Subject: Small camera quadcopter for next season

Hello,

We sell leisure electronics under our own name and have them made under contract. We need a foldable camera quadcopter for teenagers and first-time pilots who carry it in a jacket or day bag. We plan on 200,000 a year.

Folded, with its propellers on, it should fit a pouch of 160 x 115 x 70 mm. It must stay below 250 g ready to fly, because several of our markets draw a legal line there. We promise 15 minutes of hovering on a charge. The battery must come out without tools and charge from an ordinary USB-C lead.

The nose camera records 1080p and must turn from level to straight down in flight. The aircraft should hold its place outdoors and also in a room without satellite reception. Lights must tell the pilot which end is the front. An adult must be able to shut it down by hand, without the remote control or phone.

Beginners crash. It should survive a knock of five times its own weight on any motor, and a landing at ten times its weight taken by the two foremost supports alone. It flies on dry days, in air from 0 to 40 °C, and gets folded and unfolded several times on each outing.

The contract maker is a general consumer-electronics factory. It has plastics moulding, presswork, die casting, machining, painting and printing, circuit board assembly and battery packing, and regular suppliers of motors, optics, wire, springs and fasteners.

Please send us a design with your reasons, and say plainly where it falls short.

Regards,
Product management

---

**What a beginner's crash asks**

1. **Loads.** I set a budget of 160 g, but the pieces add up to about 184 g, so I size for that. The weight is 0.184 x 9.81 = 1.8 N. A knock is then 9 N at a motor, and a hard landing 18 N, or 9 N on each front leg. At a front hinge, 79.8 mm from its rotor, the knock makes 9 x 79.8 = 718 N mm.

**Getting four 125 mm rotors into a pouch**

2. **Hinged blades.** A rigid 125 mm propeller laid along a folded front arm would reach 62.5 mm behind its axis at y = 134.7, which makes 197 mm against the 160 allowed. So each rotor has two blades on pivots 6 mm from its axis. They fold along the arm, and swing out as the motor starts.

3. **Arms at two heights.** Front arms fold rearward, rear arms forward, each through 110° about an upright hinge. On one level the folded blades would overlap by 18 mm, and the open discs by 4 mm, since the axes stand only 121 mm apart lengthwise. I put the front arms 26.5 mm above the rear ones, so both pairs keep full-size rotors. Folded, the aircraft is 145 long, 102 wide over the blades and 60 high. The high front arms need legs; the rear end stands on feet under its hinges.

**Lift and flying time**

4. **Motors.** Each rotor is driven directly by a bought 1503 brushless outrunner of 4,000 rpm/V. That gives 60/(2π x 4,000) = 2.4 N mm per ampere: about 6 N mm at 2.7 A continuous and 9 at the 4 A limit. I estimate 80 g of thrust a rotor at 9,000 rpm, or 320/184 = 1.74 times the weight. Hovering then takes 9,000 x √(46/80) = 6,800 rpm and about 5.2 N mm, within the rating. Two 2 x 5 x 2.5 ball bearings carry the shaft.

5. **Cell.** Hovering takes about 23 W, so 15 minutes use 5.75 Wh. One 3.7 V, 1,800 mAh cell holds 6.7 Wh and weighs 33 g. Its 15C rating allows 27 A; the motors take 16 A at full power.

**Arms that open by hand and stay open**

6. **Hinge and detent.** Each arm turns on an acetal pivot with a sprung finger, whose ridge drops into a groove at either end of the travel. Each groove lies slightly beyond its stop, so the ridge stays on its flank and presses the arm home. I estimate 1.3 N at the motor to fold an arm and 1 N to open it. A separate catch would hold harder, but adds pieces at four hinges and a second action for the user.

7. **Arm section.** An arm is a downward-open ABS channel, closed by a cover. It hides the wires and moulds without slides. The walls thicken at the root. The front covers carry the hollow legs, whose skirts bear on the motor's web, so a landing goes into the arm and not into the cover's screws.

**A body that carries the hinges**

8. **Hull as the frame.** A 1.3 mm ABS hull carries everything else. The front pivots seat in it. The rear ones seat in the belly cover, and shelves in the hull hold their tops, so a knock doesn't twist the cover. Two shells split at mid-height would be fewer pieces, but the rear hinges' slots would then be windows in the lower one's wall, and need two more slides. The belly cover has them as open notches in its edge, and its leads are drawn up in sight before the top closes.

9. **Deck.** A 1 mm deck roofs the battery tunnel and carries the flight board on four posts. Two webs stiffen it against the button and the rotors' 150 turns a second.

**A camera that looks straight down**

10. **Servo in the head.** The head hangs between two cheeks. A servo beside it would need 14.5 mm of depth, and a cheek is 7.6 deep; inside the head it fits. Even 10 g acting at the face, 13.3 mm out, asks only 1.3 N mm of a servo rated at 10. Lugs end the travel at 0 and 90°, and a slip clutch takes knocks.

**Battery, boards and wires**

11. **Pack.** The cell and its USB-C charger share a case of flame-retardant ABS that slides in at the tail and latches. A partition stands between them.

12. **Electronics.** The flight board holds the controller, radio and four speed controllers. A satellite receiver serves outdoors; a downward camera serves indoors. Green lights sit in the front arms, red in the rear. The button, held for 2 s, drops the logic supply through its own chip, and without throttle signals the motors stop. Pulling the pack cuts everything.

13. **Leads.** Each arm's three motor wires and two light wires are gripped in a slit, pass round the hinge's hub and leave through an opening in the knuckle. Opening the arm unwinds them, so they are never pulled.

14. **Air.** Nine slots in the belly feed a shaft up to the flight board; 18 slots in the top shell let the air out.

**Making it at 200,000 a year**

- All 44 plastic pieces are injection moulded; the volume pays for the tools.
- ABS for housings and arms, since it moulds thin and takes cement; tinted PC for windows and light guides; acetal for pivots, which spring and slide; PA6 for blades and hubs.
- Walls are mostly 0.9 to 1.3 mm with 0.7° of draft, ribs and bosses 0.6°. Notch edges where mould halves shut on each other lean 3°.
- The hull's mould needs three slides: one for each front hinge slot and one for the nose sensor's ring. The belly cover needs two side pins.
- The spine, button and camera bezel are sprayed silver.
- Bought: motors, servo, both cameras, lenses, video board, receiver, infrared sensor, switch, cell, charger, connectors and 54 screws.

**Order of assembly**

1. Build the arms with motors, lights and covers; fit the rear rotors.
2. Close the camera head and put the cheeks on.
3. Fit cameras, video board and rear arms to the belly cover.
4. Slide the front arms into the hull, drop in their pivots and screw them from below.
5. Fit the nose sensor, lights and receiver, then the belly cover.
6. Fit battery plug, deck and flight board; plug in the leads.
7. Close the top shell with four screws from below.
8. Fit the front rotors, slide in the battery, calibrate and hover.

For service, four screws open the top, and each blade comes off with one.

**Check against the brief**

- Pouch 160 x 115 x 70 mm: met, 145 x 102 x 60.
- Below 250 g: met by estimate at 184 g; my own 160 g budget is missed.
- 15 minutes of hovering: to be tested; it uses 86% of the cell.
- Battery out without tools, USB-C: met with the front arms open; folded, their legs leave only about 11 mm for a finger beside each latch.
- 1080p: the bought camera module delivers it, but recording isn't shown. The model has no memory card, so the video board must be confirmed to send 1080p to the phone, or a card added.
- Level to straight down: met in flight. On its way down, the bezel round the lenses would reach 6.8 mm below the feet, so the controller must level it below 1 m.
- Holding place outdoors and indoors: to be tested.
- Lights that show the front: provided; on the open arms green faces forward and red rearward. How far they can be told apart in daylight is to be tested.
- Shutdown by hand: provided; to be tested.
- Knock of 9 N at a motor: to be tested; I estimate 25 MPa in the arm's root. The pivot and its seat, which carry the same moment, are still to be calculated.
- Landing, 9 N a leg: to be tested.
- 0 to 40 °C: to be tested; I estimate that parts of the flight board reach 70 °C in air of 45 °C.
- Repeated folding: to be tested; plastic runs on plastic in the hinges.
- 200,000 a year: the processes suit it, but the capacity isn't shown. 44 mouldings per aircraft make 8.8 million a year, for which mould cavities, cycle times and assembly time have to be worked out.

The weakest point is the rear detent. I estimate that it presses the open arm on its stop with only 7 N mm, though folding the arm takes nearly 100, while the motor's reaction at full power is 9 N mm in the folding direction. The arm can then lift slightly off its stop. This stays open: before release the pivot's finger or the groove's offset must change until the detent presses with more than 9 N mm, also after wear and creep. The other trade-offs are a camera without stabilisation and a modest thrust reserve.

design.py (build123d, millimetres) builds the pieces and their assembly, and ends with product, the parts list, where each made piece names the folder of its shop programs. Its other words: bodies: what moves as one, the first standing still; joins: how the copies of a body hold; joints: a tree, each at 0 in the pose drawn; after: joints that move first; holds_by: the pair that keeps a setting, or hand, or load; stops: copies that meet at the end of a range; followers: pushed along until they touch; cables: drawn only; order: each copy with the way it comes from, and how far; show: about six seconds of the product at work; comes_out: pulls right out; limbs: a latch, tab or flap that bends as part of its piece; yearly: how many are made in a year; spec: the ratings, loads, sizes and flows of such a product; drives: what moves each axis; tools: tool points with their payload; balances: it walks, flies, swims or balances. Part 1 of 3:

FILE: design.py
"""Folding camera quadcopter, drawn folded. x across (+x is its left), y from the nose to the tail, z up."""

import math
from functools import cache

from build123d import *


LENGTH, WIDTH, HEIGHT = 145, 75, 60
WALL, ARM_WALL, CASE_WALL, HEAD_WALL = 1.0, 1.0, 0.9, 1.1
HULL_WALL, HULL_FLOOR = 1.3, 1.2  # thicker so that the hull's mould fills
DRAFT = 0.7  # walls
PIN_DRAFT = 0.6  # bosses, ribs and bores
SHUT_OFF = 3  # the edges of notches, beside which the halves of a mould shut on each other
SPLAY = math.tan(math.radians(SHUT_OFF))
CORNER, FOOT = 0.5, 0.3  # inside radii: where walls meet, and at the feet of ribs and bosses
GATE_FLAT = 0.5  # room for a gate's vestige
PLAY = 0.2  # between mouldings that move
GAP = 0.1  # on each side, between mouldings that sit in each other
SLIP = 0.3  # across a pocket for a bought part

# Thread-forming screws: size, pilot hole, clearance hole, room for the head, boss
BIG, BIG_PILOT, BIG_CLEAR, BIG_HEAD, BIG_BOSS = 1.7, 1.35, 1.9, 3.8, 3.6
SMALL, SMALL_PILOT, SMALL_CLEAR, SMALL_HEAD, SMALL_BOSS = 1.4, 1.1, 1.6, 3.1, 3.1
SCREW_LENGTH, LONG_SCREW, PILOT_DEPTH = 5, 6, 4.8


def whole(half):
    """An outline from its +x half."""
    return [*half, *[(-x, *rest) for x, *rest in half[::-1] if x]]


# Body
TAIL_Y, WING_X = 128.5, 33.6
PLAN = whole([(0, -4, 41), (20.5, 6.3), (21, 9), (26.7, 11.5), (35.7, 35.2, 120), (WIDTH / 2, 52.5, 20), (WIDTH / 2, 55), (24.5, 66.5), (22.5, 74), (22.5, 84),
              (24, 94), (WING_X, 104), (WING_X, 117.6), (31.3, 125.3), (20, TAIL_Y)])
NOSE_SEAM, TAIL_SEAM = 47, 34.5
SEAM = [(-60, NOSE_SEAM), (19, NOSE_SEAM), (24.5, 50.2), (40, 50.8), (53, 49), (72, 49), (102, TAIL_SEAM), (190, TAIL_SEAM)]  # y, z
FLOOR_Z, KEEL_Z, BELLY_Z = 28.8, 12.1, 2.3  # undersides of the head, the hull and the belly cover
UNDERSIDE = [(-7.1, 54.3), (9.5, 32.3), (50, FLOOR_Z, 10), (110, FLOOR_Z), (110, -5), (-7.1, -5)]  # y, z: the chin, then the head's floor
CHIN_Y, KEEL_X, KEEL_Y, WING_Y = 12, 19.5, 33.5, 100
KEEL = whole([(KEEL_X, KEEL_Y, 1.5), (KEEL_X, WING_Y), (45, WING_Y), (45, 140)])
RING_Z, RING_D, RING_BORE = 40.8, 6, 3.6
GUIDE_Z, GUIDE_END, GUIDE_PROUD = 44, 17.5, 0.6
GUIDE_BEAD_X, GUIDE_BEAD_Z, GUIDE_BEAD_PROUD = (5.2, 19.6), (43.2, 45), 1

# Canopy sections: y, height in the middle, x of the ridge, slope of the bevel outside it
CANOPY = [(-9, 42, 22, 0.5), (2, 48.4, 22, 0.5), (12, 52.6, 22, 0.42), (23, 55.6, 22, 0.3), (34, 57.3, 22, 0.31), (45, 57.8, 22, 0.35), (56, 57.4, 22, 0.4),
          (68, 56.1, 21.5, 0.55), (81, 54.2, 21, 0.75), (95, 51.8, 21, 0.88), (108, 50, 21, 0.9), (121, 47.6, 21, 0.88), (134, 43.8, 21, 0.85)]
CROWN, ROOF, SKIRT = 1.9, 1.05, 1.1  # fall from the middle to the ridge; the roof's thickness, measured upright; that of the side wall and the hump
HOOD = whole([(20.2, -6), (20.2, 7), (21.7, 19), (21.7, 28.4), (20.8, 36.3), (0, 21.2)]), 0.5  # outline, rise
CHEVRON = whole([(0, 22.9), (21.2, 38.6), (21.4, 44.8), (9.2, 39.5), (4.3, 44.2)]), 1.4
SIDE_PLATE = [(7.6, 44.5), (10.6, 41.9), (21.2, 46.6), (23.6, 52), (20.9, 66), (19.7, 79.4), (20.4, 92.5), (9, 101), (6.4, 88), (6.4, 70), (7.6, 65.5)], 0.8
SHOULDER_PLATE = [(26.3, 31.2), (36, 22), (44, 50), (34, 65), (24.8, 51.2), (26.5, 46.4)], 0.6
SHOULDER_RIM = [(30.4, 58.6), (33, 63), (24, 69.5), (22.3, 66)], 0.35
TAIL_PLATE = [(8.4, 106.6), (20.3, 102), (20.6, 124.5), (10.6, 126)], 0.5
NOSE_PLATE = [(22.2, 8), (34, 8), (34, 16.2), (22.2, 27.8)], 0.35
TAIL_RAMP = [(8.4, 106.9), (7.6, 101.9), (20.3, 95.6), (20.3, 102.3)]
TAIL_RAMP_FACE = [(7.6, 101.9, 50.65), (20.3, 95.6, 50.05), (14.3, 104.3, 50.2)]
HUMP_PLAN = whole([(5.6, 107.4), (9, 124.5)])
HUMP_ARCH = [(105, 50.6), (115, 51.4), (127, 46.2)]  # y, z
GILL_X, GILL_Y, GILL_PITCH, GILLS, GILL_LENGTH, VENT_WIDTH = 17, 68.5, 2.4, 5, 3.8, 1.1
TAIL_VENTS, TAIL_VENT_LENGTH, TAIL_VENT_ANGLE = [(12.6, 114.2), (15.5, 111.2), (16, 116.4), (18.7, 113.4)], 4, 62
SHOULDER_LIGHT = [(22.8, 28.2), (28.7, 22.3), (29.9, 25.6), (25.3, 30.7), (25.5, 45.8), (23, 44.8)]
SPINE_PLAN = whole([(3.9, 44.6), (5.4, 62), (5.1, 70), (5.2, 91), (5, 106)])  # ends short of the hump to leave room for the gate's vestige
SPINE_TOP = [(43, 58.9), (62, HEIGHT), (67, 58.3), (73.4, 59.8), (91, 57), (98, 53), (109, 51)]  # y, z
SPINE_BASE, SPINE_DRAFT, SPINE_PEGS, PEG_D = 55, 8, (55, 94), 2
BUTTON_Y, BUTTON_Z, BUTTON_D, BUTTON_SLOPE, BUTTON_STEM, BUTTON_TRAVEL = 78.2, 59.2, 5.2, 9, 2.4, 0.25
BUTTON_EAR, BUTTON_EAR_Z = 8.2, -2.1  # 0.5 clear of the spine, so that it never leans on the switch
BUTTON_STOP_W, BUTTON_STOP_Z = 4.6, -3.8  # lands on the shell after the switch has closed

# Inside the body
HEAD_PILLAR, TAIL_PILLAR, HEAD_PILLAR_Z = (25.2, 19.6), (24, 120.3), 42.5
DECK_Z, DECK_SCREW, BULKHEAD_Y = 31.8, (11, 51.8), 53.5
BEAD, BEAD_Z = [(29, 28), (31, 28), (34.4, 37), (34.8, 54), (25.4, 63), (23, 66.2), (21.8, 65.2), (24.4, 61.6), (32, 53), (31.6, 37)], 27.1
BELLY_SCREWS, BELLY_BOSS_Z = (DECK_SCREW, (12.5, 119)), 6.5
LIP_H, LIP_IN, LIP_Y, TONGUE_H, TONGUES_Y = 0.9, 0.55, (63, 98), 1.3, ((30, 50), (105.5, 116))
DECK_PEG, DECK_PEG_D = (8.1, BULKHEAD_Y), 1.1
DECK_WINDOW = (30.5, 30.5, 7)
DECK_WEB_X, DECK_WEB_H, DECK_WEB_END = 15.9, 5.5, 1  # highest at the rear posts
BOARD_W, BOARD_L, BOARD_T, BOARD_Y, BOARD_Z, BOARD_HOLE, BOARD_HOLE_D = 36, 72, 0.8, 74.5, 40.5, (15, 16), 1.8
MOTOR_PLUG, LIGHT_PLUG, BATTERY_PADS = (7.15, 31.4), (15.3, 23.6), (2.4, -14.7)  # on the flight board, from its middle
SOCKETS = {"video": (14.8, -9.6), "servo": (14.8, -2.1), "lights": (14.8, 4.4), "receiver": (-14.8, -8.6), "infrared": (-14.8, -0.1), "aerial": (-15, 6)}
SUR_H = 2.2  # the infrared sensor's socket, JST SUR, with its plug
AERIAL_L, AERIAL_D, AERIAL_Y, AERIAL_Z, AERIAL_FORK_X = 31, 1.1, 124.5, 41.5, 10  # a quarter wave at 2.4 GHz
LIGHT_L, LIGHT_W, LIGHT_T = 18, 4.2, 0.8
NOSE_LIGHT, SIDE_LIGHT = (0, 7.4, 45.3), (25.5, 32.5, 46)  # the middles of the boards' backs
RECEIVER_AT, RECEIVER_W, RECEIVER_FOOT = (0, 19.5, 43), 15, 13
SENSOR_Y, SENSOR_L, SENSOR_FLANGE_D, SENSOR_FLANGE_T = 0.9, 7, 4.6, 0.8
SWITCH_H, SWITCH_KNOB = 1.5, 0.5
PACK_X, PACK_Y0, PACK_Y1, PACK_Z0, PACK_Z1 = 16.5, 57, 129.5, KEEL_Z + HULL_FLOOR, 30.6
LATCH_X, LATCH_T, LATCH_ROOT, LATCH_Z, LATCH_BARB, LATCH_SQUEEZE = 19.8, 2, 111, 23, 0.7, 4.4
RAIL_X, RAIL_H, DUCT_Z, GUARD_X = PACK_X + 0.1, 2.2, LATCH_Z - 0.5, LATCH_X + 0.5
CELL, CELL_Y = (29.6, 52, 11.5), 89.3
PLUG_W, PLUG_Z, PLUG_GROOVE = 12, 24.5, 1
CHARGER_W, CHARGER_L, CHARGER_T, CHARGER_Y, CHARGER_Z, USB_W, USB_H = 22, 11, 1, 122.7, 26.1, 9, 3.2
PACK_VENT, PACK_VENT_PITCH = (1.2, 3.4), 2.6
VIDEO_AT, VIDEO_W, VIDEO_L, VIDEO_HOLE = (0, 75, 8.2), 24, 34, (9.5, 14.5)
FLOW_Y, FLOW_W, FLOW_LENS = 104, 8.5, 6
BELLY_VENTS, BELLY_VENT_PITCH, BELLY_VENT_LENGTH = 11, 3, 24
INLETS, INLET_Y, INLET_LENGTH = 9, 42, 11  # vents under the shaft that leads up to the flight board

# Arms, from their hinge axes, z from their undersides
SWING = 110
ARM_H, ROOT_Z0, ROOT_Z1, ARM_ROOF, ARM_RECESS, ARM_EDGE = 11.3, 2.5, 9.4, 1.35, 0.4, 0.7
POD_D, POD_DRAFT, SEAT_D, SEAT_Z = 20.6, 0.85, 18.05, 9
PIVOT_D, PIVOT_PLAY, PIVOT_FOOT, SEAT_WEB, HUB_D = 5.3, 0.2, 1.2, 1.6, 7.8
ROOT_ROOF, PIVOT_HEAD, SPIGOT_D, SPIGOT_H = 1.6, 3.7, 4.4, 2.1
# The detent: a ridge on a sprung finger drops into a groove in the arm. Each groove lies beyond its stop by more than the hinge's play, so that the ridge stays on its flank and presses the arm home.
# The finger's tip swings outward as it lifts, so the flank that holds the arm open is steep and the one that holds it folded is shallow: about 1.3 N at the motor folds an arm, 1 N unfolds it.
DETENT_R, RIDGE_W, RIDGE_L, RIDGE_DEPTH, RIDGE_FLANKS, OVER_FOLDED, OVER_OPEN = 6, 0.7, 2.8, 0.5, (35, 55), 0.25, 0.29
FINGER_L, FINGER_TIP, FINGER_W, FINGER_T, FINGER_LIFT, SPUR_T = 7, 2.2, 3.8, 2, 0.2, 2.8
KEY_AT, KEY_D, KEY_H = (8.5, -8.3), 2.2, 2.8  # the peg that keeps the pivot from turning
PIVOT_H = ROOT_Z1 - ROOT_Z0 + PLAY
FINGER_Z0 = PIVOT_H + FINGER_LIFT
WINDOW_L, WINDOW_H, WINDOW_LIP = 22, 4, 1.2
CUP_Z, HUB_WEB, LEAD_WINDOW = 1.4, 145, (70, 168)  # the knuckle's wall is open between these angles
PHASE_D, LAMP_D, THIN_D, GRIP_X, GRIP_Y, GRIP_W = 1.1, 0.55, 0.5, 5.6, 7, 1  # 24, 30 and 32 AWG wire, and the slit that grips an arm's
STOP_BLOCK, STOP_DOWEL, DOWEL_D, DOWEL_H = (0.8, 9), (11.2, 3.5), 2.6, 3  # the dowel's place across and along the open rear arm
STOP_GAP = 0.05  # at the block's top; its draft closes it at the arm's underside
POD_BLEND = 3  # where the beam flares into the pod
FRONT_HINGE, REAR_HINGE = (28, 55.5, 29), (29, 111.5, 2.5)
ARMS = {
    "front": dict(
        hinge=FRONT_HINGE, way=1, pod=(WIDTH / 2 - FRONT_HINGE[0], LENGTH - POD_D / 2 - FRONT_HINGE[1]), neck=14.2,
        outline=[(-7.5, -7.5, 7.4), (4.5, -7.5, 7), (14.2, 1.5, 9), (14.2, 13.6, 2), (15.3, 14.9, 2), (14.1, 69.2, POD_BLEND), (17.2, 73.4), (2.1, 73.4), (5.7, 68.8, POD_BLEND), (5.7, 47),
                 (2.5, 20), (2, 7.5, 1.5), (-7.5, 7.5, 7.4)],
        root=[(-12, -12), (20, -12), (20, 11.5), (-12, 26.5)], ramp=(13.6, 15.2),
        recess=[(11.8, 22.5), (12.2, 66), (7.3, 66), (7.1, 47), (4.7, 25.8)],
        window=(14.7, 43.2, 1.3), screws=((10.5, 23), (10.2, 63)), nub=-90,
        braces=([(1.4, 1), (4.1, 1), (5, 9, 8), (5, 15, 8), (4.3, 29), (1.4, 29)], [(5.6, -5.8), (12.2, 2.4, 7), (12.2, 14, 10), (14.5, 30), (20, 30), (20, -9), (5.6, -9)])),
    "rear": dict(
        hinge=REAR_HINGE, way=-1, pod=(4, -74), neck=8.6,
        outline=[(-0.5, -64, POD_BLEND), (-3.7, -68.2), (11.7, -68.2), (8.6, -64, POD_BLEND), (8.6, 7.5, 7.4), (-7.5, 7.5, 7.4), (-7.5, -7.5, 6.2), (-1, -7.5), (-1, -20)],
        root=[(-12, -12.4), (20, -12.4), (20, 12), (-12, 12)], ramp=(12.2, 15.5),
        recess=[(6, -18), (1.4, -21), (1.6, -61), (6.2, -61)],
        window=(8.6, -41, 0), screws=((4.5, -21), (4.5, -59)), nub=180,
        braces=([(-1.4, -1), (0.8, -1), (0.8, -14, 8), (-0.3, -21), (-1.4, -21)], [(7.9, 2.5), (6.8, -1, 8), (6.8, -14, 8), (7.9, -21), (10, -21), (10, 2.5)])),
}
POD_FLOOR, LEAD_SLOT, LEAD_SLOT_R = 1.6, (9.5, 2.8), 6.1  # the motor's plug passes the slot edgewise
LEG_TOP, LEG_FOOT = (-2.7, 1.4, 7, 9.6), (-2.7, -0.4, 5.2, 4.6)  # centre from the pod's, width, depth
POD_NOSE, POD_NOSE_H, GUARD_NOTCH = whole([(5.8, -12.8, 4.5), (9.5, -3)]), 7.5, (5.4, 1.3, 3)

# 1503 outrunner, z from its mounting face
MOTOR_PCD, MOTOR_SCREWS, MOTOR_SCREW, MOTOR_SCREW_LENGTH, MOTOR_HEAD_D, MOTOR_PAD = 9, 3, 1.6, 4, 4, 2.2
BASE_D, BASE_H, SHAFT_D, BEARING_D, BEARING_H, TUBE_D, TUBE_H = 17.8, 2, 2, 5, 2.5, 6.2, 6.3
STATOR_D, STATOR_Z, STATOR_H, TEETH, MAGNETS = 15.8, 3, 3, 9, 12
BELL_D, BELL_Z0, BELL_Z1, BELL_TOP, BELL_TOP_T, BELL_RIM = 19.5, 3, 9.6, 8.7, 2, 17.6
HUB_T, POST_R = 0.9, 6
HUB_VENT_R, HUB_VENT_ANGLE, HUB_VENT = 5.7, 33, (3.4, 4.6)
BLADE_SCREW, BLADE_SCREW_LENGTH, BLADE_HEAD_D, BLADE_HEAD_H = 1.6, 6.8, 4.2, 0.9
SHOULDER_D, SHOULDER_L = 2.5, 5.2
EYE_D, EYE_H = 6.4, 5.1
# Blade sections at even steps from root to tip: leading and trailing edge across, their heights, thickness
BLADE_ROOT, BLADE_TIP = 2, 56.5
BLADE_ROWS = [(2.1, -2.1, 3.2, 2.4, 1.6), (5.5, -4.2, 4, 1.5, 1.35), (7.7, -6.8, 4.3, 0.1, 1.15), (8.1, -8.9, 4.2, -0.8, 1.05), (7.4, -9.8, 4, -1.1, 1), (6.4, -9.6, 3.7, -0.9, 0.95),
              (5.4, -8.7, 3.3, -0.6, 0.9), (4.6, -7.5, 2.9, -0.3, 0.85), (3.9, -6.1, 2.5, -0.1, 0.8), (3.4, -4.6, 2.1, 0.1, 0.75), (3, -3, 1.7, 0.3, 0.7)]
BLADE = [(BLADE_ROOT + (BLADE_TIP - BLADE_ROOT) * k / (len(BLADE_ROWS) - 1), *row) for k, row in enumerate(BLADE_ROWS)]
BLADE_EDGE, CAMBER = 0.6, 0.03  # edges 0.6 thick
BLADE_BEAD, BLADE_BEAD_D = [(4.5, -2.3, 2.55), (5.3, 0.3, 3.35), (4.3, 2.6, 3.85)], 1  # an arc round the eye, on the upper face
ROTOR_POSE = {"front": (0, -95.8, -87.5), "rear": (22, 95.5, 86.7)}  # hub, outer blade, inner blade, on the left side
BLADE_TRAVEL = {"front": (231, 221), "rear": (208, 244)}  # until each meets the other blade's eye

# Camera head, from the tilt axis: x across, y up, z forward
TILT_Y, TILT_Z, TILT = 18.5, 10.4, 90
FACE = whole([(8.2, -9.6, 1.3), (10.2, 1, 3), (13.9, 9, 1.3), (11.5, 12.1, 1.3)])
HEAD_WAIST = whole([(13.2, -9.8, 1.3), (13.7, 1, 3), (14.1, 9.1, 1.3), (11.7, 12.3, 1.3)])
HEAD_BACK = whole([(12.3, -5.8, 1.3), (12.6, 0, 3), (12.9, 3.4, 1.3), (11.3, 5.9, 1.3)])
FACE_Z, BACK_Z, BEZEL_T, BEZEL_EDGE, BEZEL_BAR = 13.3, -13.3, 1.3, 0.5, 1.5
BEZEL_RIM, FACE_SEAT = 1.1, 0.4  # bezel and lenses are sunk so far into the face
BEZEL_FORK, BEZEL_SLOPE = 3.9, 17
MAIN_LENS, MAIN_LENS_D, SIDE_LENS, SIDE_LENS_D = (0, -3.1), 8.6, (6.3, 6.9), 6
LENS_EDGE, LENS_RISE, LENS_SEAT = 0.4, 0.6, 0.7
HEAD_SCREWS, MODULE_W, MODULE_LENS, MODULE_L = ((8.5, 8), (6.9, -7)), 8.5, 6, 6.5
LUG_R, LUG_W, LUG_X = 6.2, 1.6, 16.2
SERVO_L, SERVO_W, SERVO_H, SERVO_AXIS, SERVO_X, SERVO_BOSS, OUTPUT_D, OUTPUT_TEETH = 16, 8.2, 14.5, 4.1, 10.6, 5, 3, 15
TRUNNION_D, TRUNNION_BORE = 6, 3.5
CHEEK_X, CHEEK_STEPS = 14.4, ((17.5, 4.9), (14.4, 6.3), (9.6, 7.6))  # inner face; diameter and height of each step
CHEEK_HOLE, CHEEK_HOLE_ANGLE, CHEEK_ARM_H, CHEEK_SCREW = (4.6, 2.6), 37, 3.6, (21, -2.7)
CHEEK_ARM = [(4, -7), (25, -7), (25, 1.5), (14.7, 1.5), (14.7, 3.6), (4, 3.6)]


def corners(outline):
    """Each corner (x, y) or (x, y, radius), counter-clockwise: its place, its radius, and the ways in and out."""
    if sum(a[0] * b[1] - a[1] * b[0] for a, b in zip(outline, [*outline[1:], outline[0]])) < 0:
        outline = outline[::-1]
    points = [Vector(*c[:2]) for c in outline]
    for k, (point, corner) in enumerate(zip(points, outline)):
        yield point, (*corner, 0)[2], (point - points[k - 1]).normalized(), (points[(k + 1) % len(points)] - point).normalized()


def inset(outline, by, least=0.2):
    """The outline moved inward; its round corners keep a least radius."""
    moved = []
    for point, radius, come, go in corners(outline):
        point += Vector(0, 0, 1).cross(come + go) * (by / (1 + come.dot(go)))
        moved.append((point.X, point.Y, radius and max(radius - math.copysign(by, come.cross(go).Z), least)))
    return moved


def contour(outline, z=0.0):
    """The outline as lines and arcs at height z."""
    turns = []
    for point, radius, come, go in corners(outline):
        point, half = point + Vector(0, 0, z), math.radians(come.get_angle(go)) / 2
        reach = radius * math.tan(half)
        turns.append((point - come * reach, point + (go - come).normalized() * radius * (1 / math.cos(half) - 1) if radius else None, point + go * reach))
    edges = []
    for (start, middle, end), following in zip(turns, [*turns[1:], turns[0]]):
        if middle is not None:
            edges.append(Edge.make_three_point_arc(start, middle, end))
        edges.append(Edge.make_line(end, following[0]))
    return Wire(edges)


def prism(outline, z0, z1, draft=0.0, base=None):
    """The outline drawn from z0 to z1, narrowing toward z1; it has its own size at z0, or at base."""
    solid = Solid.extrude(Face(contour(outline, z0)), (0, 0, z1 - z0))
    if not draft:
        return solid
    sides = [face for face in solid.faces() if abs(face.normal_at().Z) < 0.5]
    return solid.draft(sides, Plane((0, 0, z0 if base is None else base), z_dir=(0, 0, z1 - z0)), draft)


def slab(profile, reach=90):
    """A side profile (y, z) drawn right across."""
    return Plane.YZ * prism(profile, -reach, reach)


def oblong(x, y, across, along, radius=0.0):
    return [(x + i * across / 2, y + j * along / 2, radius) for i, j in ((-1, -1), (1, -1), (1, 1), (-1, 1))]


def post(at, root, tip, d, draft=PIN_DRAFT):
    """An upright boss or core pin, d across at its tip."""
    plane, high = Plane((*at[:2], root), z_dir=(0, 0, math.copysign(1, tip - root))), abs(tip - root)
    return Solid.make_cone(d / 2 + high * math.tan(math.radians(draft)), d / 2, high, plane) if draft else Solid.make_cylinder(d / 2, high, plane)


def hole(at, z0, z1, d):
    return post(at, z0, z1, d, 0)


def lead_in(at, z, d, way, size=0.3):
    """The chamfer at the mouth of a hole that runs from z along way."""
    return post(at, z - way * 0.05, z + way * size, d, 45)


def pin(at, root, tip, d, size=0.3):
    """A dowel with a chamfered tip."""
    shank = tip - math.copysign(size, tip - root)
    return hole(at, root, shank, d) + post(at, shank, tip, d - 2 * size, 45)


def rib(x, y, across, along, root, tip):
    return prism(oblong(x, y, across, along), root, tip, PIN_DRAFT, base=tip)


def both(*solids):
    """Features of the +x side, and their twins."""
    return [s for solid in solids for s in (solid, solid.mirror(Plane.YZ))]


def polar(radius, angle, about=(0, 0)):
    return about[0] + radius * math.cos(math.radians(angle)), about[1] + radius * math.sin(math.radians(angle))


def sharp(part, way=1, bend=40):
    """The edges at which two faces of the part meet in a sharp inside corner; with way -1, in an outside one."""
    met, found = {}, ShapeList()
    for face in part.faces():
        for edge in face.edges():
            normal = face.normal_at(edge @ 0.5)
            if edge in met and met[edge].get_angle(normal) > bend and way * normal.cross(edge % 0.5).dot(met[edge]) > 0:
                found.append(edge)
            met[edge] = normal
    return found


def feet(builder):
    """The inside corners that the last feature has made."""
    last = set(builder.edges(Select.LAST))
    return [edge for edge in sharp(builder.part) if edge in last]


def level(edges, *heights):
    """Those of the edges that lie flat at one of the heights."""
    return [edge for edge in edges if any(all(abs((edge @ t).Z - z) < 0.02 for t in (0, 0.5, 1)) for z in heights)]


# ---- The skin of the body

@cache
def canopy(drop=0.0):
    """All under the crowned roof and its two bevels, lowered by drop."""
    sections = []
    for y, top, ridge, slope in CANOPY:
        top, ridge = top - drop, ridge - drop * (math.hypot(1, slope) - 1) / slope
        eave = top - CROWN - slope * (44 - ridge)
        points = [(ridge, y, top - CROWN), (44, y, eave), (44, y, 5), (-44, y, 5), (-44, y, eave), (-ridge, y, top - CROWN)]
        sections.append(Wire([Edge.make_three_point_arc(points[-1], (0, y, top), points[0]), *(Edge.make_line(a, b) for a, b in zip(points, points[1:]))]))
    return Solid.make_loft(sections)


def under_seam(lift=0.0):
    return slab([*((y, z + lift) for y, z in SEAM), (SEAM[-1][0], -60), (SEAM[0][0], -60)])


def between(y0, y1):
    """All between two stations along the body."""
    return prism(oblong(0, (y0 + y1) / 2, 2 * WIDTH, y1 - y0), -10, 80)


def seam_lip(by=0.0):
    """Along the waist the inner half of the hull's wall rises into a rebate of the top shell."""
    return prism(inset(PLAN, LIP_IN + GAP - by), 30, HEIGHT) & between(LIP_Y[0] - 2 * by, LIP_Y[1] + 2 * by) & under_seam(LIP_H + by)


def seam_tongues():
    """At the shoulders and the tail, where the top shell is nearly flat, its tongues reach down inside the hull's wall."""
    band = prism(inset(PLAN, WALL / 2 + 2 * GAP), 30, HEIGHT) - prism(inset(PLAN, HULL_WALL + 2 * GAP + WALL), 29, HEIGHT + 1, DRAFT, base=40)
    hull_wall = under_seam() - prism(inset(PLAN, HULL_WALL + GAP), HEIGHT, 29, DRAFT, base=NOSE_SEAM)
    return [(band & between(*span)) - hull_wall - under_seam(-TONGUE_H) & shell_body(WALL / 2) for span in TONGUES_Y]


def hump(by=0.0):
    """The arched cover at the tail."""
    with BuildPart() as arch:
        with BuildSketch(Plane.YZ):
            with BuildLine():
                top = ThreePointArc(*[(y, z - by) for y, z in HUMP_ARCH])
                Polyline(top @ 1, (HUMP_ARCH[2][0], 40), (HUMP_ARCH[0][0], 40), top @ 0)
            make_face()
        extrude(amount=KEEL_X, both=True)
        add(prism(inset(HUMP_PLAN, by), 41, HEIGHT, 2, base=50), mode=Mode.INTERSECT)
    return arch.part


@cache
def shell_body(by=0.0):
    """The top shell as a solid, or the room that lies by inside it."""
    with BuildPart() as body:
        add(canopy(by / WALL * ROOF))
        for (outline, rise), paired in ((HOOD, False), (CHEVRON, False), (SIDE_PLATE, True), (SHOULDER_PLATE, True), (SHOULDER_RIM, True), (TAIL_PLATE, True), (NOSE_PLATE, True)):
            if not by or rise > 0.4:
                plate = prism(inset(outline, by), 36, 70)
                for side in both(plate) if paired else [plate]:
                    add(side & canopy(by / WALL * ROOF - rise))
        if not by:
            # The facets that lead up to the tail plates
            a, b, c = map(Vector, TAIL_RAMP_FACE)
            add(both(prism(TAIL_RAMP, 40, 70).split(Plane(a, z_dir=(b - a).cross(c - a)), Keep.BOTTOM)))
        add(hump(by / WALL * SKIRT))
        add(prism(inset(PLAN, by / WALL * SKIRT), 30 - by, 70, DRAFT, base=NOSE_SEAM), mode=Mode.INTERSECT)
    return body.part


@cache
def hull_body(by=0.0, bottom=KEEL_Z, top=HEIGHT):
    """The lower body as a solid between two heights, or the room that lies by inside it."""
    floor = min(by, HULL_FLOOR)
    with BuildPart() as body:
        add(prism(inset(PLAN, by), top + by, bottom + floor, DRAFT, base=NOSE_SEAM))
        add(slab(inset(UNDERSIDE, -floor)) - prism(inset(KEEL, by, 2 * CORNER), 45, -10, DRAFT, base=FLOOR_Z), mode=Mode.SUBTRACT)
    return body.part


def hull_room(wall, bottom=KEEL_Z, top=HEIGHT):
    """The room inside the hull or the belly cover, rounded but for the short edges of the chin's facets."""
    with BuildPart() as room:
        add(hull_body(wall, bottom, top))
        fillet([edge for edge in sharp(room.part, -1) if (edge.center().Y > CHIN_Y or edge.length > 10) and edge.center().Z < top], CORNER)
    return room.part


def shell_room():
    """The room inside the top shell, rounded where the roof meets the deep walls of the waist and the tail."""
    with BuildPart() as room:
        add(shell_body(WALL))
        walls = room.faces().filter_by(lambda face: abs(face.normal_at().Z) < 0.1 and face.bounding_box().min.Z < TAIL_SEAM and face.center().Y > LIP_Y[0] + 3)
        fillet([edge for edge in sharp(room.part, -1) if edge in walls.edges() and edge.bounding_box().min.Z > DECK_Z], CORNER)
    return room.part


@cache
def make_top_shell():
    with BuildPart() as shell:
        add(shell_body())
        add(shell_room(), mode=Mode.SUBTRACT)
        add([under_seam(), seam_lip(GAP)], mode=Mode.SUBTRACT)
        add(seam_tongues())
        # Screw bosses
        for at, foot in ((HEAD_PILLAR, HEAD_PILLAR_Z), (TAIL_PILLAR, DECK_Z + WALL)):
            add([boss & canopy(ROOF / 2) for boss in both(post(at, HEIGHT, foot, BIG_BOSS))])
            add(both(post(at, foot, foot + LONG_SCREW, BIG_PILOT), lead_in(at, foot, BIG_PILOT, 1)), mode=Mode.SUBTRACT)
        # Windows for the shoulder lights
        add(both(prism(SHOULDER_LIGHT, 48, 70)), mode=Mode.SUBTRACT)
        # Gills and tail vents
        with BuildSketch(Plane.XY.offset(40)):
            with Locations([(GILL_X - 0.3 * k, GILL_Y + GILL_PITCH * k) for k in range(GILLS)]):
                SlotOverall(GILL_LENGTH, VENT_WIDTH)
            with Locations(TAIL_VENTS):
                SlotOverall(TAIL_VENT_LENGTH, VENT_WIDTH, rotation=TAIL_VENT_ANGLE)
            mirror(about=Plane.YZ)
            with Locations((0, BUTTON_Y)):
                Circle(BUTTON_STEM / 2 + 0.3)
            with Locations([(0, y) for y in SPINE_PEGS]):
                Circle(PEG_D / 2 + GAP)
        extrude(amount=30, mode=Mode.SUBTRACT)
    return shell.part


def spine_body(by=0.0):
    with BuildPart() as body:
        add(prism(inset(SPINE_PLAN, by), 47, HEIGHT + 1, SPINE_DRAFT, base=SPINE_BASE))
        add(slab([*((y, z - by) for y, z in SPINE_TOP), (SPINE_TOP[-1][0], 45), (SPINE_TOP[0][0], 45)]), mode=Mode.INTERSECT)
    return body.part


def spine_room(by):
    """The spine is hollow between its pegs."""
    return spine_body(by) & prism(oblong(0, sum(SPINE_PEGS) / 2, 20, SPINE_PEGS[1] - SPINE_PEGS[0] - 2 * by - PEG_D), 40, 70)


@cache
def make_spine():
    with BuildPart() as spine:
        add(spine_body())
        add(spine_room(WALL), mode=Mode.SUBTRACT)
        add(canopy(), mode=Mode.SUBTRACT)
        # Locating pegs
        for y in SPINE_PEGS:
            add(hole((0, y), 45, 70, PEG_D) & canopy(-0.5) - canopy(2))
        add(hole((0, BUTTON_Y), 56, 70, BUTTON_D + 2 * PLAY), mode=Mode.SUBTRACT)
    return spine.part


BUTTON_FOOT = BOARD_Z + BOARD_T + SWITCH_H + SWITCH_KNOB


@cache
def make_button():
    """Its origin is the middle of its top, which slopes with the spine."""
    with BuildPart() as button:
        add(hole((0, 0), BUTTON_EAR_Z - 0.6, 1, BUTTON_D))
        # Two ears that keep it under the spine, and the stem down to the switch
        with Locations(Rot(-BUTTON_SLOPE, 0, 0)):
            with Locations((0, 0, BUTTON_EAR_Z)):
                Box(2.4, BUTTON_EAR, 0.9)
            Box(10, 10, 3, align=(Align.CENTER, Align.CENTER, Align.MIN), mode=Mode.SUBTRACT)
        add(post((0, 0), -2, BUTTON_FOOT - BUTTON_Z, BUTTON_STEM - 0.2))
        # Two shoulders that pass a hard press on to the shell
        add(rib(0, 0, BUTTON_STOP_W, WALL, -2, BUTTON_STOP_Z))
    return button.part


@cache
def make_shoulder_guide(side):
    with BuildPart() as guide:
        # The flange that is cemented under the shell
        add(prism(inset(SHOULDER_LIGHT, -0.9), 40, 70) & prism(inset(PLAN, WALL + 0.4), 40, 70))
        add(canopy(ROOF), mode=Mode.INTERSECT)
        add(prism(inset(SHOULDER_LIGHT, GAP), 41, 70) & canopy(-0.2) & prism(inset(PLAN, WALL + 0.5), 40, 71))
        add(canopy(ROOF + 1.1), mode=Mode.SUBTRACT)
        if side < 0:
            mirror(about=Plane.YZ, mode=Mode.REPLACE)
    return guide.part


def guide_notch(by=0.0):
    return slab(inset([(-30, GUIDE_Z), (GUIDE_END, GUIDE_Z, 1.4), (GUIDE_END + SPLAY * (52 - GUIDE_Z), 52), (-30, 52)], -by))


@cache
def make_nose_guide():
    (inner, outer), (low, high) = GUIDE_BEAD_X, GUIDE_BEAD_Z
    with BuildPart() as guide:
        add([prism(inset(PLAN, -GUIDE_PROUD), high, z, 2) for z in (NOSE_SEAM, GUIDE_Z)])
        add(prism(inset(PLAN, HULL_WALL + 0.15), GUIDE_Z - 1, NOSE_SEAM + 1, 1, base=GUIDE_Z), mode=Mode.SUBTRACT)
        add(guide_notch(-GAP).moved(Pos(0, 0, -GAP)), mode=Mode.INTERSECT)
        # The bead along its lower edge, on each side of the sensor ring
        bead = prism(inset(PLAN, -GUIDE_BEAD_PROUD), high, low, 5) - prism(inset(PLAN, -GAP), low - 1, high + 1)
        add(both(bead & prism(oblong((inner + outer) / 2, 0, outer - inner, 16), low - 1, high + 1)))
        # Two lugs that hook behind the hull's wall
        band = prism(inset(PLAN, HULL_WALL + GAP), NOSE_SEAM, GUIDE_Z - 1.2, PIN_DRAFT) - prism(inset(PLAN, 2 * HULL_WALL + 0.3), GUIDE_Z - 2, NOSE_SEAM + 1, 1, base=GUIDE_Z)
        add([band & lug for lug in both(prism(oblong(14, 4, 6, 10), NOSE_SEAM + 1, 40, 1))])
    return guide.part


def stop_frame(arm):
    """The open arm's frame; its neck then lies against the stop."""
    return Location((*ARMS[arm]["hinge"][:2], 0), -SWING * ARMS[arm]["way"])


def lip_z(arm):
    return ARMS[arm]["hinge"][2] + ROOT_Z0 - PLAY


def pad_z(arm):
    return ARMS[arm]["hinge"][2] + ROOT_Z0


def hinge_slot(arm):
    """The opening in the body's side that the arm's root swings in."""
    (x, y, z), way, neck = ARMS[arm]["hinge"], ARMS[arm]["way"], ARMS[arm]["neck"] + 0.03
    stop = [tuple((stop_frame(arm) * Pos(neck, way * along)).position)[:2] for along in (2, 70)]
    back = [(stop[1][0], y + 12), (x - 2.3, y + 12), (x - 2.3, y)] if way > 0 else [(stop[1][0], y - 14), (x - 1.05, y - 14), (x - 1.05, y)]
    if way > 0:
        return prism([*stop, *back], lip_z(arm), z + ROOT_Z1 + PLAY)
    return prism([*stop, *back], KEEL_Z + 1, lip_z(arm), SHUT_OFF, lip_z(arm))


def key_at(arm):
    """Where the left pivot's peg stands."""
    return tuple((Location((*ARMS[arm]["hinge"][:2], 0), ARMS[arm]["nub"]) * Pos(KEY_AT[0], ARMS[arm]["way"] * KEY_AT[1])).position)[:2]


def key_boss(arm, floor):
    return post(key_at(arm), floor, pad_z(arm) + PIVOT_H - GAP, KEY_D + 2 * WALL)


def pivot_seat(arm, floor, pad):
    """The pad that the arm rides on and the foot under it; then the sockets for the pivot and its peg, and the way for its screw."""
    at, lip = ARMS[arm]["hinge"], pad_z(arm)
    head, key = lip - PIVOT_FOOT - SEAT_WEB, lip + PIVOT_H - GAP
    return (both(post(at, floor + WALL / 2, lip, HUB_D), post(at, floor + WALL / 2, pad, BIG_HEAD + 2 * WALL, 8)),
            both(hole(at, lip - PIVOT_FOOT, lip + 1, PIVOT_D - PIVOT_PLAY + GAP), hole(at, head, lip, BIG_CLEAR), post(at, pad - 1, head, BIG_HEAD),
                 hole(key_at(arm), key, key - KEY_H, KEY_D + GAP), post(key_at(arm), key, floor + 2 * WALL, KEY_D - 0.4)))


STOP_DOWEL_AT = tuple((stop_frame("rear") * Pos(STOP_DOWEL[0], -STOP_DOWEL[1])).position)[:2]


def sensor_ring(by=0.0):
    return Plane.XZ * post((0, RING_Z), -8, 0, RING_D - 0.3 + 2 * by, 1)


def battery_notch(by=0.0):
    step, top = LATCH_Z - 0.3, TAIL_SEAM + 5
    profile = whole([(RAIL_X - 0.05, PACK_Z0), (RAIL_X - 0.05 + SPLAY * (step - PACK_Z0), step), (LATCH_X + GAP, step), (LATCH_X + GAP + SPLAY * (top - step), top)])
    return Plane.XZ * prism(inset(profile, -by), -TAIL_Y + 3, -TAIL_Y - 60)


def pillar_wells(by=0.0):
    return both(post(HEAD_PILLAR, FLOOR_Z, HEAD_PILLAR_Z - WALL + by, BIG_HEAD + 2 * by), post(TAIL_PILLAR, KEEL_Z - 1, DECK_Z - WALL + by, BIG_HEAD + 2 * by))


SHELF_Z, SHELF_X, SHELF_Y = pad_z("rear") + FINGER_Z0 + SPUR_T + 0.3, REAR_HINGE[0] - 4.3, REAR_HINGE[1] + 5


DUCT_X = GUARD_X + HULL_WALL + 2 * SLIP


def along_wing(profile):
    """A section (x, z) drawn along the left rear hinge's housing."""
    return Plane.XZ * prism(profile, 1 - WING_Y, -TAIL_Y)


def under_hood(drop=0.0):
    """All under a duct's roof, the shelf beside it, and the slope between them."""
    high, low = DUCT_Z - drop, SHELF_Z + HULL_WALL - drop
    return along_wing([(0, KEEL_Z - 2), (WIDTH, KEEL_Z - 2), (WIDTH, low), (SHELF_X, low), (DUCT_X, high), (0, high)])


def hood_plan(by=0.0):
    """What the hood encloses, from the battery's rail to the hull's wall."""
    inner, front, wall = RAIL_X + HULL_WALL + PLAY, WING_Y + HULL_WALL + SLIP, WING_X - HULL_WALL - 0.5
    return prism(inset([(inner, front), (wall - 3, front), (wall, front + 3.1), (wall, SHELF_Y), (inner, SHELF_Y)], -by), KEEL_Z - 1, DECK_Z, PIN_DRAFT, base=KEEL_Z)


def hood_room():
    """The room for a rear pivot's head under the shelf, and the duct in which the arm's leads rise; it opens between the two."""
    roof = DUCT_Z - HULL_WALL
    with BuildPart() as room:
        add(hood_plan())
        add(along_wing([(0, KEEL_Z - 2), (WIDTH, KEEL_Z - 2), (WIDTH, SHELF_Z), (SHELF_X, SHELF_Z), (SHELF_X, DUCT_Z + 1), (DUCT_X, DUCT_Z + 1), (DUCT_X, roof), (0, roof)]), mode=Mode.INTERSECT)
        fillet([edge for edge in sharp(room.part, -1) if edge.center().Z > KEEL_Z and not DUCT_X - GAP < edge.center().X < SHELF_X + GAP], CORNER)
    return room.part


def cradles():
    """On the left, the stands of the receiver and of the shoulder's light board; then the seats in them."""
    (x, y, z), (_, ry, rz), corner = SIDE_LIGHT, RECEIVER_AT, RECEIVER_FOOT / 2
    return ([*(post((corner, ry + s * corner), FLOOR_Z, rz + 1.2, 2.6) for s in (1, -1)), *(rib(x, y + s * LIGHT_L / 5, LIGHT_W + SLIP + 2 * WALL, HULL_FLOOR, FLOOR_Z, z + LIGHT_T) for s in (1, -1))],
            [prism(oblong(0, ry, RECEIVER_FOOT + SLIP, RECEIVER_FOOT + SLIP), rz, rz + 2), *both(prism(oblong(x, y, LIGHT_W + SLIP, LIGHT_L), z, z + 2))])


def belly_lips():
    """Ribs under the hull that stand just inside the belly cover's wall: along each side, at the front and at the tail."""
    lean = math.tan(math.radians(DRAFT))
    keel, tail = ((top - KEEL_Z) * lean + 1.5 * WALL + GAP for top in (FLOOR_Z, NOSE_SEAM))
    lips = [(s * (KEEL_X - keel), (PACK_Y0 + WING_Y) / 2, WALL, PACK_X) for s in (1, -1)] + [(0, KEEL_Y + keel, PACK_X, WALL), (0, TAIL_Y - tail, PACK_X, WALL)]
    return [rib(*lip, KEEL_Z + HULL_WALL / 2, KEEL_Z - TONGUE_H) for lip in lips]


def hinge_frame(by=0.0):
    """A block inside the front hinge's slot: cut by the slot, it leaves a sill, the arm's stop, and a brow that the pivot's head leans on."""
    top = FRONT_HINGE[2] + ROOT_Z1 + PLAY + HULL_WALL + 0.3
    beside = Location((*FRONT_HINGE[:2], 0), ARMS["front"]["nub"]) * rib(0, PIVOT_HEAD + PLAY + 30 - by, 90, 60, FLOOR_Z, top)
    return beside & stop_frame("front") * rib(ARMS["front"]["neck"] + HULL_WALL - 40, 0, 80, 160, FLOOR_Z - 1, top + 1)

@cache
def make_hull():
    inside = hull_body(HULL_WALL / 2)
    with BuildPart() as hull:
        add(hull_body())
        fillet([edge for edge in sharp(hull.part) if edge.center().Y > CHIN_Y], CORNER)
        add(sensor_ring())
        add(slab([(1.2, RING_Z - 2), (2.5, RING_Z - 6), (8.4, RING_Z - 6.6), (7, RING_Z - 2)]) & rib(0, 5, HULL_WALL, 12, RING_Z, RING_Z - 7))
        add(hull_room(HULL_WALL), mode=Mode.SUBTRACT)
        add(under_seam() + seam_lip(), mode=Mode.INTERSECT)
        add([guide_notch(), battery_notch(), *both(hinge_slot("front"))], mode=Mode.SUBTRACT)
        # The webbed bosses for the front pivots' pegs
        (key_x, key_y), (stands, seats) = key_at("front"), cradles()
        add([feature & inside for feature in both(key_boss("front", KEEL_Z), rib(key_x, key_y - 4, HULL_WALL, 6, FLOOR_Z, pad_z("front") + PIVOT_H - 1))])
        fillet(feet(hull), CORNER)
        # The stands, the deck's posts, the bulkhead that carries the battery plug, and the belly cover's bosses
        standing = [*both(*stands, post(DECK_SCREW, KEEL_Z, DECK_Z, BIG_BOSS)), rib(0, BULKHEAD_Y, 2 * DECK_SCREW[0], HULL_WALL, KEEL_Z, DECK_Z)]
        add([feature & inside for feature in standing] + both(*(post(at, KEEL_Z + HULL_WALL / 2, BELLY_BOSS_Z, BIG_BOSS) for at in BELLY_SCREWS)))
        fillet(feet(hull), FOOT)
        add([*seats, prism(oblong(0, BULKHEAD_Y, PLUG_W + SLIP, 6), DECK_Z + 1, PLUG_Z, PIN_DRAFT, PLUG_Z)], mode=Mode.SUBTRACT)
        # Over each rear hinge a hood: its shelf holds the top of the pivot, so that a knock on the arm doesn't twist the belly cover, and its duct keeps the leads from the battery
        hood = prism([(RAIL_X, WING_Y), (45, WING_Y), (45, SHELF_Y + HULL_WALL + GAP), (RAIL_X, SHELF_Y + HULL_WALL + GAP)], KEEL_Z, DECK_Z, PIN_DRAFT, base=PACK_Z0) & under_hood()
        add(both(hood & inside))
        fillet(feet(hull), FOOT)
        # The walls that keep the rear arms' leads off the battery's latches, and hollow pillars for the top shell's screws
        add([guard & inside for guard in both(rib(GUARD_X + HULL_WALL / 2, (WING_Y + TAIL_PILLAR[1]) / 2, HULL_WALL, TAIL_PILLAR[1] - WING_Y, KEEL_Z, DECK_Z - GAP))])
        fillet(level(feet(hull), DUCT_Z), FOOT)
        pillars = both(post(HEAD_PILLAR, FLOOR_Z, HEAD_PILLAR_Z, BIG_HEAD + 2 * WALL), post(TAIL_PILLAR, KEEL_Z, DECK_Z, BIG_HEAD + 2 * WALL),
                       Location((*HEAD_PILLAR, 0), -20) * rib(3.5, 0, 3, 4, FLOOR_Z, HEAD_PILLAR_Z - 0.5))
        add([feature & inside for feature in pillars])
        # The front hinges' frames, the battery's rails, of which the front pair leads its nose in, the seats of the nose's light board, and the infrared sensor's shoulder
        rails = [prism([(RAIL_X, PACK_Y0), (KEEL_X, PACK_Y0), (KEEL_X, PACK_Y0 + 18), (RAIL_X, PACK_Y0 + 5)], KEEL_Z, PACK_Z0 + RAIL_H),
                 prism(oblong(RAIL_X + HULL_WALL / 2, (WING_Y + TAIL_Y) / 2, HULL_WALL, TAIL_Y - WING_Y), KEEL_Z, PACK_Z0 + RAIL_H)]
        ribs = both(hinge_frame() - hinge_slot("front"), rib(FRONT_HINGE[0] - 3.4, FRONT_HINGE[1] + 9.6, HULL_WALL, 4, FLOOR_Z, BOARD_Z), *rails,
                    rib(LIGHT_L / 4, NOSE_LIGHT[1] - 1.5, HULL_WALL, 7, FLOOR_Z, NOSE_LIGHT[2] + 1) - rib(0, NOSE_LIGHT[1] - 5, LIGHT_L, 10, NOSE_SEAM, NOSE_LIGHT[2] - LIGHT_W / 2))
        ribs.append(rib(0, SENSOR_Y + SENSOR_L - SENSOR_FLANGE_T - WALL - 0.05, LIGHT_L / 2, 2 * WALL, FLOOR_Z, RING_Z))
        add([feature & inside for feature in ribs])
        # Lips and dowels for the belly cover, and pegs for the deck
        add(both(pin(STOP_DOWEL_AT, KEEL_Z, KEEL_Z - DOWEL_H, DOWEL_D), pin(DECK_PEG, DECK_Z, DECK_Z + WALL, DECK_PEG_D, 0.2)) + belly_lips())
        # The front hinges' pads, each with a bead under the shoulder that carries its sill
        pads, sockets = pivot_seat("front", FLOOR_Z, BEAD_Z)
        bead = prism(BEAD, lip_z("front") - 0.3, BEAD_Z, 8, base=BEAD_Z) & slab([(27, 32), (36, BEAD_Z - 0.2), (70, BEAD_Z - 0.2), (70, 32)])
        add(pads + both(bead - inside))
        add(sockets, mode=Mode.SUBTRACT)
        add(pillar_wells(), mode=Mode.SUBTRACT)
        add(both(hole(HEAD_PILLAR, HEAD_PILLAR_Z - 2, HEAD_PILLAR_Z, BIG_CLEAR), hole(TAIL_PILLAR, DECK_Z - 2, DECK_Z, BIG_CLEAR),
                 post(DECK_SCREW, DECK_Z, DECK_Z - LONG_SCREW, BIG_PILOT), *(post(at, BELLY_BOSS_Z, BELLY_BOSS_Z + PILOT_DEPTH, BIG_PILOT) for at in BELLY_SCREWS)), mode=Mode.SUBTRACT)
        add(Plane.XZ * post((0, RING_Z), 1, -9, RING_BORE), mode=Mode.SUBTRACT)
        # Openings in the floor for the leads, for cooling air, and for the rear detents
        for opening in (oblong(0, KEEL_Y + 9, 33, 12, 2), oblong(0, BULKHEAD_Y - 6, 16, 9, 1), oblong(0, BELLY_SCREWS[1][1] - 3, 19, 17, 2), oblong(0, CELL_Y - 4.1, 28.4, 60.2, 2)):
            add(prism(opening, KEEL_Z - 1, KEEL_Z + 2), mode=Mode.SUBTRACT)
        add(both(hood_room(), hole(REAR_HINGE, SHELF_Z - 1, SHELF_Z + 2, SPIGOT_D + SLIP)), mode=Mode.SUBTRACT)
    return hull.part


def belly_wells(by=0.0):
    return both(*(post(at, -1, BELLY_BOSS_Z - WALL + by, BIG_HEAD + 2 * by) for at in BELLY_SCREWS))


def cheek_notch(by=0.0):
    """The way of a cheek's arm: through the front wall, and on along the floor."""
    x, width, floor = CHEEK_X + CHEEK_ARM_H / 2 - GAP, CHEEK_ARM_H + SLIP, BELLY_Z + WALL
    return [prism(inset(oblong(x, y, width, along), -by), KEEL_Z + 1, floor - by, draft, floor) for y, along, draft in ((KEEL_Y + WALL / 2, 3, SHUT_OFF), (KEEL_Y + 6.5, 11, PIN_DRAFT))]


CHEEK_SCREW_AT = TILT_Y + CHEEK_SCREW[0], TILT_Z + CHEEK_SCREW[1]
CHEEK_SCREW_X = KEEL_X - 0.1


@cache
def make_belly():
    """The cover under the hull."""
    video_posts = [(VIDEO_AT[0] + s * VIDEO_HOLE[0], VIDEO_AT[1] + s * VIDEO_HOLE[1]) for s in (1, -1)]
    video_rests = [(VIDEO_AT[0] - s * VIDEO_HOLE[0], VIDEO_AT[1] + s * VIDEO_HOLE[1]) for s in (1, -1)]
    floor = BELLY_Z + WALL
    with BuildPart() as belly:
        add(hull_body(0, BELLY_Z, KEEL_Z))
        fillet(sharp(belly.part), CORNER)
        add(hull_room(WALL, BELLY_Z, KEEL_Z), mode=Mode.SUBTRACT)
        add(both(hinge_slot("rear"), *cheek_notch()), mode=Mode.SUBTRACT)
        pads, sockets = pivot_seat("rear", BELLY_Z, 0)
        add(pads)
        # The bosses for the pivots' pegs, and the blocks that stop the open arms, each dowelled to the hull
        near, far = STOP_BLOCK
        block = stop_frame("rear") * rib(ARMS["rear"]["neck"] + STOP_GAP + far / 2, -(near + far) / 2, far, far - near, BELLY_Z, KEEL_Z)
        add([piece & hull_body(WALL / 2, BELLY_Z, KEEL_Z) for piece in both(block, key_boss("rear", BELLY_Z), rib(key_at("rear")[0], WING_Y + 1.2, KEY_D + WALL, 2, BELLY_Z, KEEL_Z - 2 * GAP))])
        add(both(post(STOP_DOWEL_AT, KEEL_Z, floor + WALL, DOWEL_D - 0.05), lead_in(STOP_DOWEL_AT, KEEL_Z, DOWEL_D + GAP, -1)), mode=Mode.SUBTRACT)
        # Screw wells, of which the front pair goes on down as feet; the video board's posts; the pocket of the downward camera
        wells = both(*(post(at, BELLY_Z + WALL / 2, BELLY_BOSS_Z, BIG_HEAD + 2 * WALL) for at in BELLY_SCREWS), post(BELLY_SCREWS[0], BELLY_Z + WALL / 2, 0, BIG_HEAD + 2 * WALL, 8))
        pocket = oblong(0, FLOW_Y, FLOW_W + SLIP, FLOW_W + SLIP)
        add([*wells, *(post(at, floor, VIDEO_AT[2], SMALL_BOSS) for at in video_posts), *(post(at, floor, VIDEO_AT[2], 1.6) for at in video_rests), prism(inset(pocket, -WALL), floor, floor + 2.5)])
        fillet(feet(belly), FOOT)
        add(prism(pocket, floor, KEEL_Z), mode=Mode.SUBTRACT)
        add(sockets + belly_wells() + both(*(hole(at, floor, BELLY_BOSS_Z, BIG_CLEAR) for at in BELLY_SCREWS)), mode=Mode.SUBTRACT)
        add([post(at, VIDEO_AT[2], floor, SMALL_PILOT) for at in video_posts], mode=Mode.SUBTRACT)
        # Vents, the camera's window, and holes that let a driver reach the top shell's screws
        with BuildSketch(Plane.XY.offset(BELLY_Z)):
            with Locations(VIDEO_AT[:2]):
                with GridLocations(BELLY_VENT_PITCH, 0, BELLY_VENTS, 1):
                    SlotOverall(BELLY_VENT_LENGTH, BELLY_VENT_PITCH / 2, rotation=90)
            with Locations((0, INLET_Y)):
                with GridLocations(BELLY_VENT_PITCH, 0, INLETS, 1):
                    SlotOverall(INLET_LENGTH, BELLY_VENT_PITCH / 2, rotation=90)
            with Locations((0, FLOW_Y)):
                Circle((FLOW_LENS + SLIP) / 2)
            with Locations(TAIL_PILLAR, (-TAIL_PILLAR[0], TAIL_PILLAR[1])):
                Circle(BIG_HEAD / 2 + PLAY)
        extrude(amount=WALL, mode=Mode.SUBTRACT)
        # Pads and holes for the cheeks' screws
        add(both(Plane.YZ * hole(CHEEK_SCREW_AT, KEEL_X - 0.8, CHEEK_SCREW_X, SMALL_HEAD + 0.6)))
        add(both(Plane.YZ * hole(CHEEK_SCREW_AT, KEEL_X - 3, KEEL_X + 1, SMALL_CLEAR)), mode=Mode.SUBTRACT)
    return belly.part


BOARD_SCREWS = [(i * BOARD_HOLE[0], BOARD_Y + j * BOARD_HOLE[1]) for i in (1, -1) for j in (1, -1)]


@cache
def make_deck():
    """The roof of the battery tunnel, which carries the flight board."""
    (x, y), tail = TAIL_PILLAR, LATCH_X + SPLAY * (DECK_Z - LATCH_Z)
    with BuildPart() as deck:
        add(prism(whole([(PACK_X + 0.5, DECK_SCREW[1] - 2.6, 2), (PACK_X + 0.5, y - 5, 1), (x + 3, y - 3, 2), (x + 3, y + 3, 2), (tail, y + 4.5), (tail, TAIL_Y - 0.2)]), DECK_Z, DECK_Z + WALL))
        add(rib(0, TAIL_Y - 0.8, 2 * tail - 0.2, WALL, DECK_Z + WALL, TAIL_SEAM - GAP))
        add([post(at, DECK_Z + WALL, BOARD_Z, SMALL_BOSS) for at in BOARD_SCREWS])
        # A web on each rail, from the front post to the tail, keeps the board still under the button and the rotors' shaking
        top, front, rear, end = DECK_Z + WALL, BOARD_Y - BOARD_HOLE[1], BOARD_Y + BOARD_HOLE[1], y + DECK_WEB_END
        profile = slab([(front, top), (front, top + DECK_WEB_END), (rear, top + DECK_WEB_H), (y, top + DECK_WEB_END), (end, top)])
        add(both(rib(DECK_WEB_X, (front + end) / 2, WALL, end - front, top, top + DECK_WEB_H) & profile))
        add([post(at, BOARD_Z, DECK_Z + WALL, SMALL_PILOT - 0.1) for at in BOARD_SCREWS], mode=Mode.SUBTRACT)
        # Two forks that hold the control aerial across the tail
        add(both(rib(AERIAL_FORK_X, AERIAL_Y, WALL, AERIAL_D + 2 * WALL, DECK_Z + WALL, AERIAL_Z + AERIAL_D)))
        add(prism(oblong(0, AERIAL_Y, AERIAL_L, AERIAL_D), AERIAL_Z - AERIAL_D / 2, AERIAL_Z + 2), mode=Mode.SUBTRACT)
        with BuildSketch(Plane.XY.offset(DECK_Z)):
            with Locations(DECK_PEG, (-DECK_PEG[0], DECK_PEG[1])):
                Circle((DECK_PEG_D + GAP) / 2)
            with Locations([(s * at[0], at[1]) for at in (DECK_SCREW, TAIL_PILLAR) for s in (1, -1)]):
                Circle(BIG_CLEAR / 2)
            with Locations((0, PACK_Y0 + 32)):
                with GridLocations(0, 33, 1, 2):
                    RectangleRounded(*DECK_WINDOW)
            with Locations((0, AERIAL_Y - 0.2)):
                RectangleRounded(16, 3, 1)
        extrude(amount=WALL, mode=Mode.SUBTRACT)
    return deck.part


# ---- Arms

def arm_underside(arm, lift=0.0):
    """All under the arm, whose root is thinner than its beam."""
    way, (near, far) = ARMS[arm]["way"], ARMS[arm]["ramp"]
    return slab(inset([(-way * 60, ROOT_Z0), (way * near, ROOT_Z0), (way * far, 0), (way * 150, 0), (way * 150, -70), (-way * 60, -70)], -lift))


def window_frame(arm):
    """On the arm's outer face, under the middle of its light."""
    x, y, turn = ARMS[arm]["window"]
    return Location((x, y, 0), turn)


def window_notch(arm, by=0.0):
    return window_frame(arm) * (Plane.YZ * prism(inset(whole([(WINDOW_L / 2 + SPLAY * (WINDOW_H + 3), -3), (WINDOW_L / 2, WINDOW_H, 1.5)]), -by), -ARM_WALL - 0.6, 1))


def lead_notch(arm, by=0.0):
    """The back of the knuckle is open, so that the leads unwind from the hub as the arm opens and are never pulled."""
    first, last = (-ARMS[arm]["way"] * angle for angle in LEAD_WINDOW)
    sector = [(0, 0), *(polar(11, first + (last - first) * k / 3) for k in range(4))]
    return prism(inset(sector, -by), 0, ROOT_Z1 - ROOT_ROOF - GAP + by, SHUT_OFF, base=ROOT_Z0 + WALL) - hole((0, 0), -1, ARM_H, HUB_D + 1)


def ridge(near, far, top, hand=1):
    """The detent's ridge between two radii, from its tip at z = 0."""
    steep, shallow = (RIDGE_W / 2 + top * math.tan(math.radians(flank)) for flank in RIDGE_FLANKS)
    return Plane.YZ * prism([(hand * y, z) for y, z in ((-RIDGE_W / 2, 0), (RIDGE_W / 2, 0), (shallow, top), (-steep, top))], near, far)


def detent_groove(arm, swing, beyond):
    """The groove that the ridge lies in when the arm has swung so far."""
    way = ARMS[arm]["way"]
    groove = ridge(DETENT_R - RIDGE_L / 2 - SLIP, DETENT_R + RIDGE_L / 2 + 2 * SLIP, RIDGE_DEPTH + GAP, way)
    return Rot(0, 0, ARMS[arm]["nub"] + way * swing) * Pos(0, way * beyond, ROOT_Z1 - RIDGE_DEPTH) * groove


def motor_angle(arm):
    """The motor's leads leave toward the hinge."""
    return -90 * ARMS[arm]["way"]


def motor_screws(arm):
    return [polar(MOTOR_PCD / 2, motor_angle(arm) + 60 + 360 / MOTOR_SCREWS * k, ARMS[arm]["pod"]) for k in range(MOTOR_SCREWS)]


@cache
def arm_body(arm, by=0.0):
    """The left arm as a solid, or the room that lies by inside it."""
    size = ARMS[arm]
    with BuildPart() as body:
        add(prism(inset(size["outline"], by), -1 - by, ARM_H - by * ARM_ROOF, DRAFT, base=0))
        add(prism(inset(size["root"], -by), ARM_H + 1, ROOT_Z1 - by * ROOT_ROOF, 25, base=ROOT_Z1 - by), mode=Mode.SUBTRACT)
        if not by:
            fillet([e for e in body.edges() if e.length > 30 and e.center().Z > ARM_H - GAP], ARM_EDGE)
        add(post(size["pod"], -1 - by, ARM_H - by * ARM_ROOF, POD_D - 2 * by - 2 * ARM_H * math.tan(math.radians(POD_DRAFT)), POD_DRAFT))
        add(post(size["pod"], ARM_H + 1, SEAT_Z - by, SEAT_D + 3 * by, 1.5), mode=Mode.SUBTRACT)
        if arm == "rear":
            # The pod's nose, with the notch for a propeller guard
            notch = oblong(0, POD_NOSE[0][1], GUARD_NOTCH[0], 2 * GUARD_NOTCH[1])
            add(Pos(*size["pod"]) * (prism(inset(POD_NOSE, by), -1 - by, POD_NOSE_H - by, 2, base=0) - prism(inset(notch, -by), ARM_H, GUARD_NOTCH[2] - by, 1)))
    return body.part


def root_brace(arm, by=0.0):
    """Thicker walls at the root, which taper out along the beam."""
    return [prism(inset(outline, -by), ARM_H, -1, PIN_DRAFT, base=ROOT_Z0) for outline in ARMS[arm]["braces"]]


@cache
def arm_room(arm):
    """The channel inside the left arm, rounded under its roofs."""
    with BuildPart() as room:
        add(arm_body(arm, ARM_WALL))
        add(root_brace(arm), mode=Mode.SUBTRACT)
        fillet(level(sharp(room.part, -1), ROOT_Z1 - ROOT_ROOF, SEAT_Z - ARM_WALL, ARM_H - ARM_ROOF, POD_NOSE_H - ARM_WALL), CORNER)
    return room.part
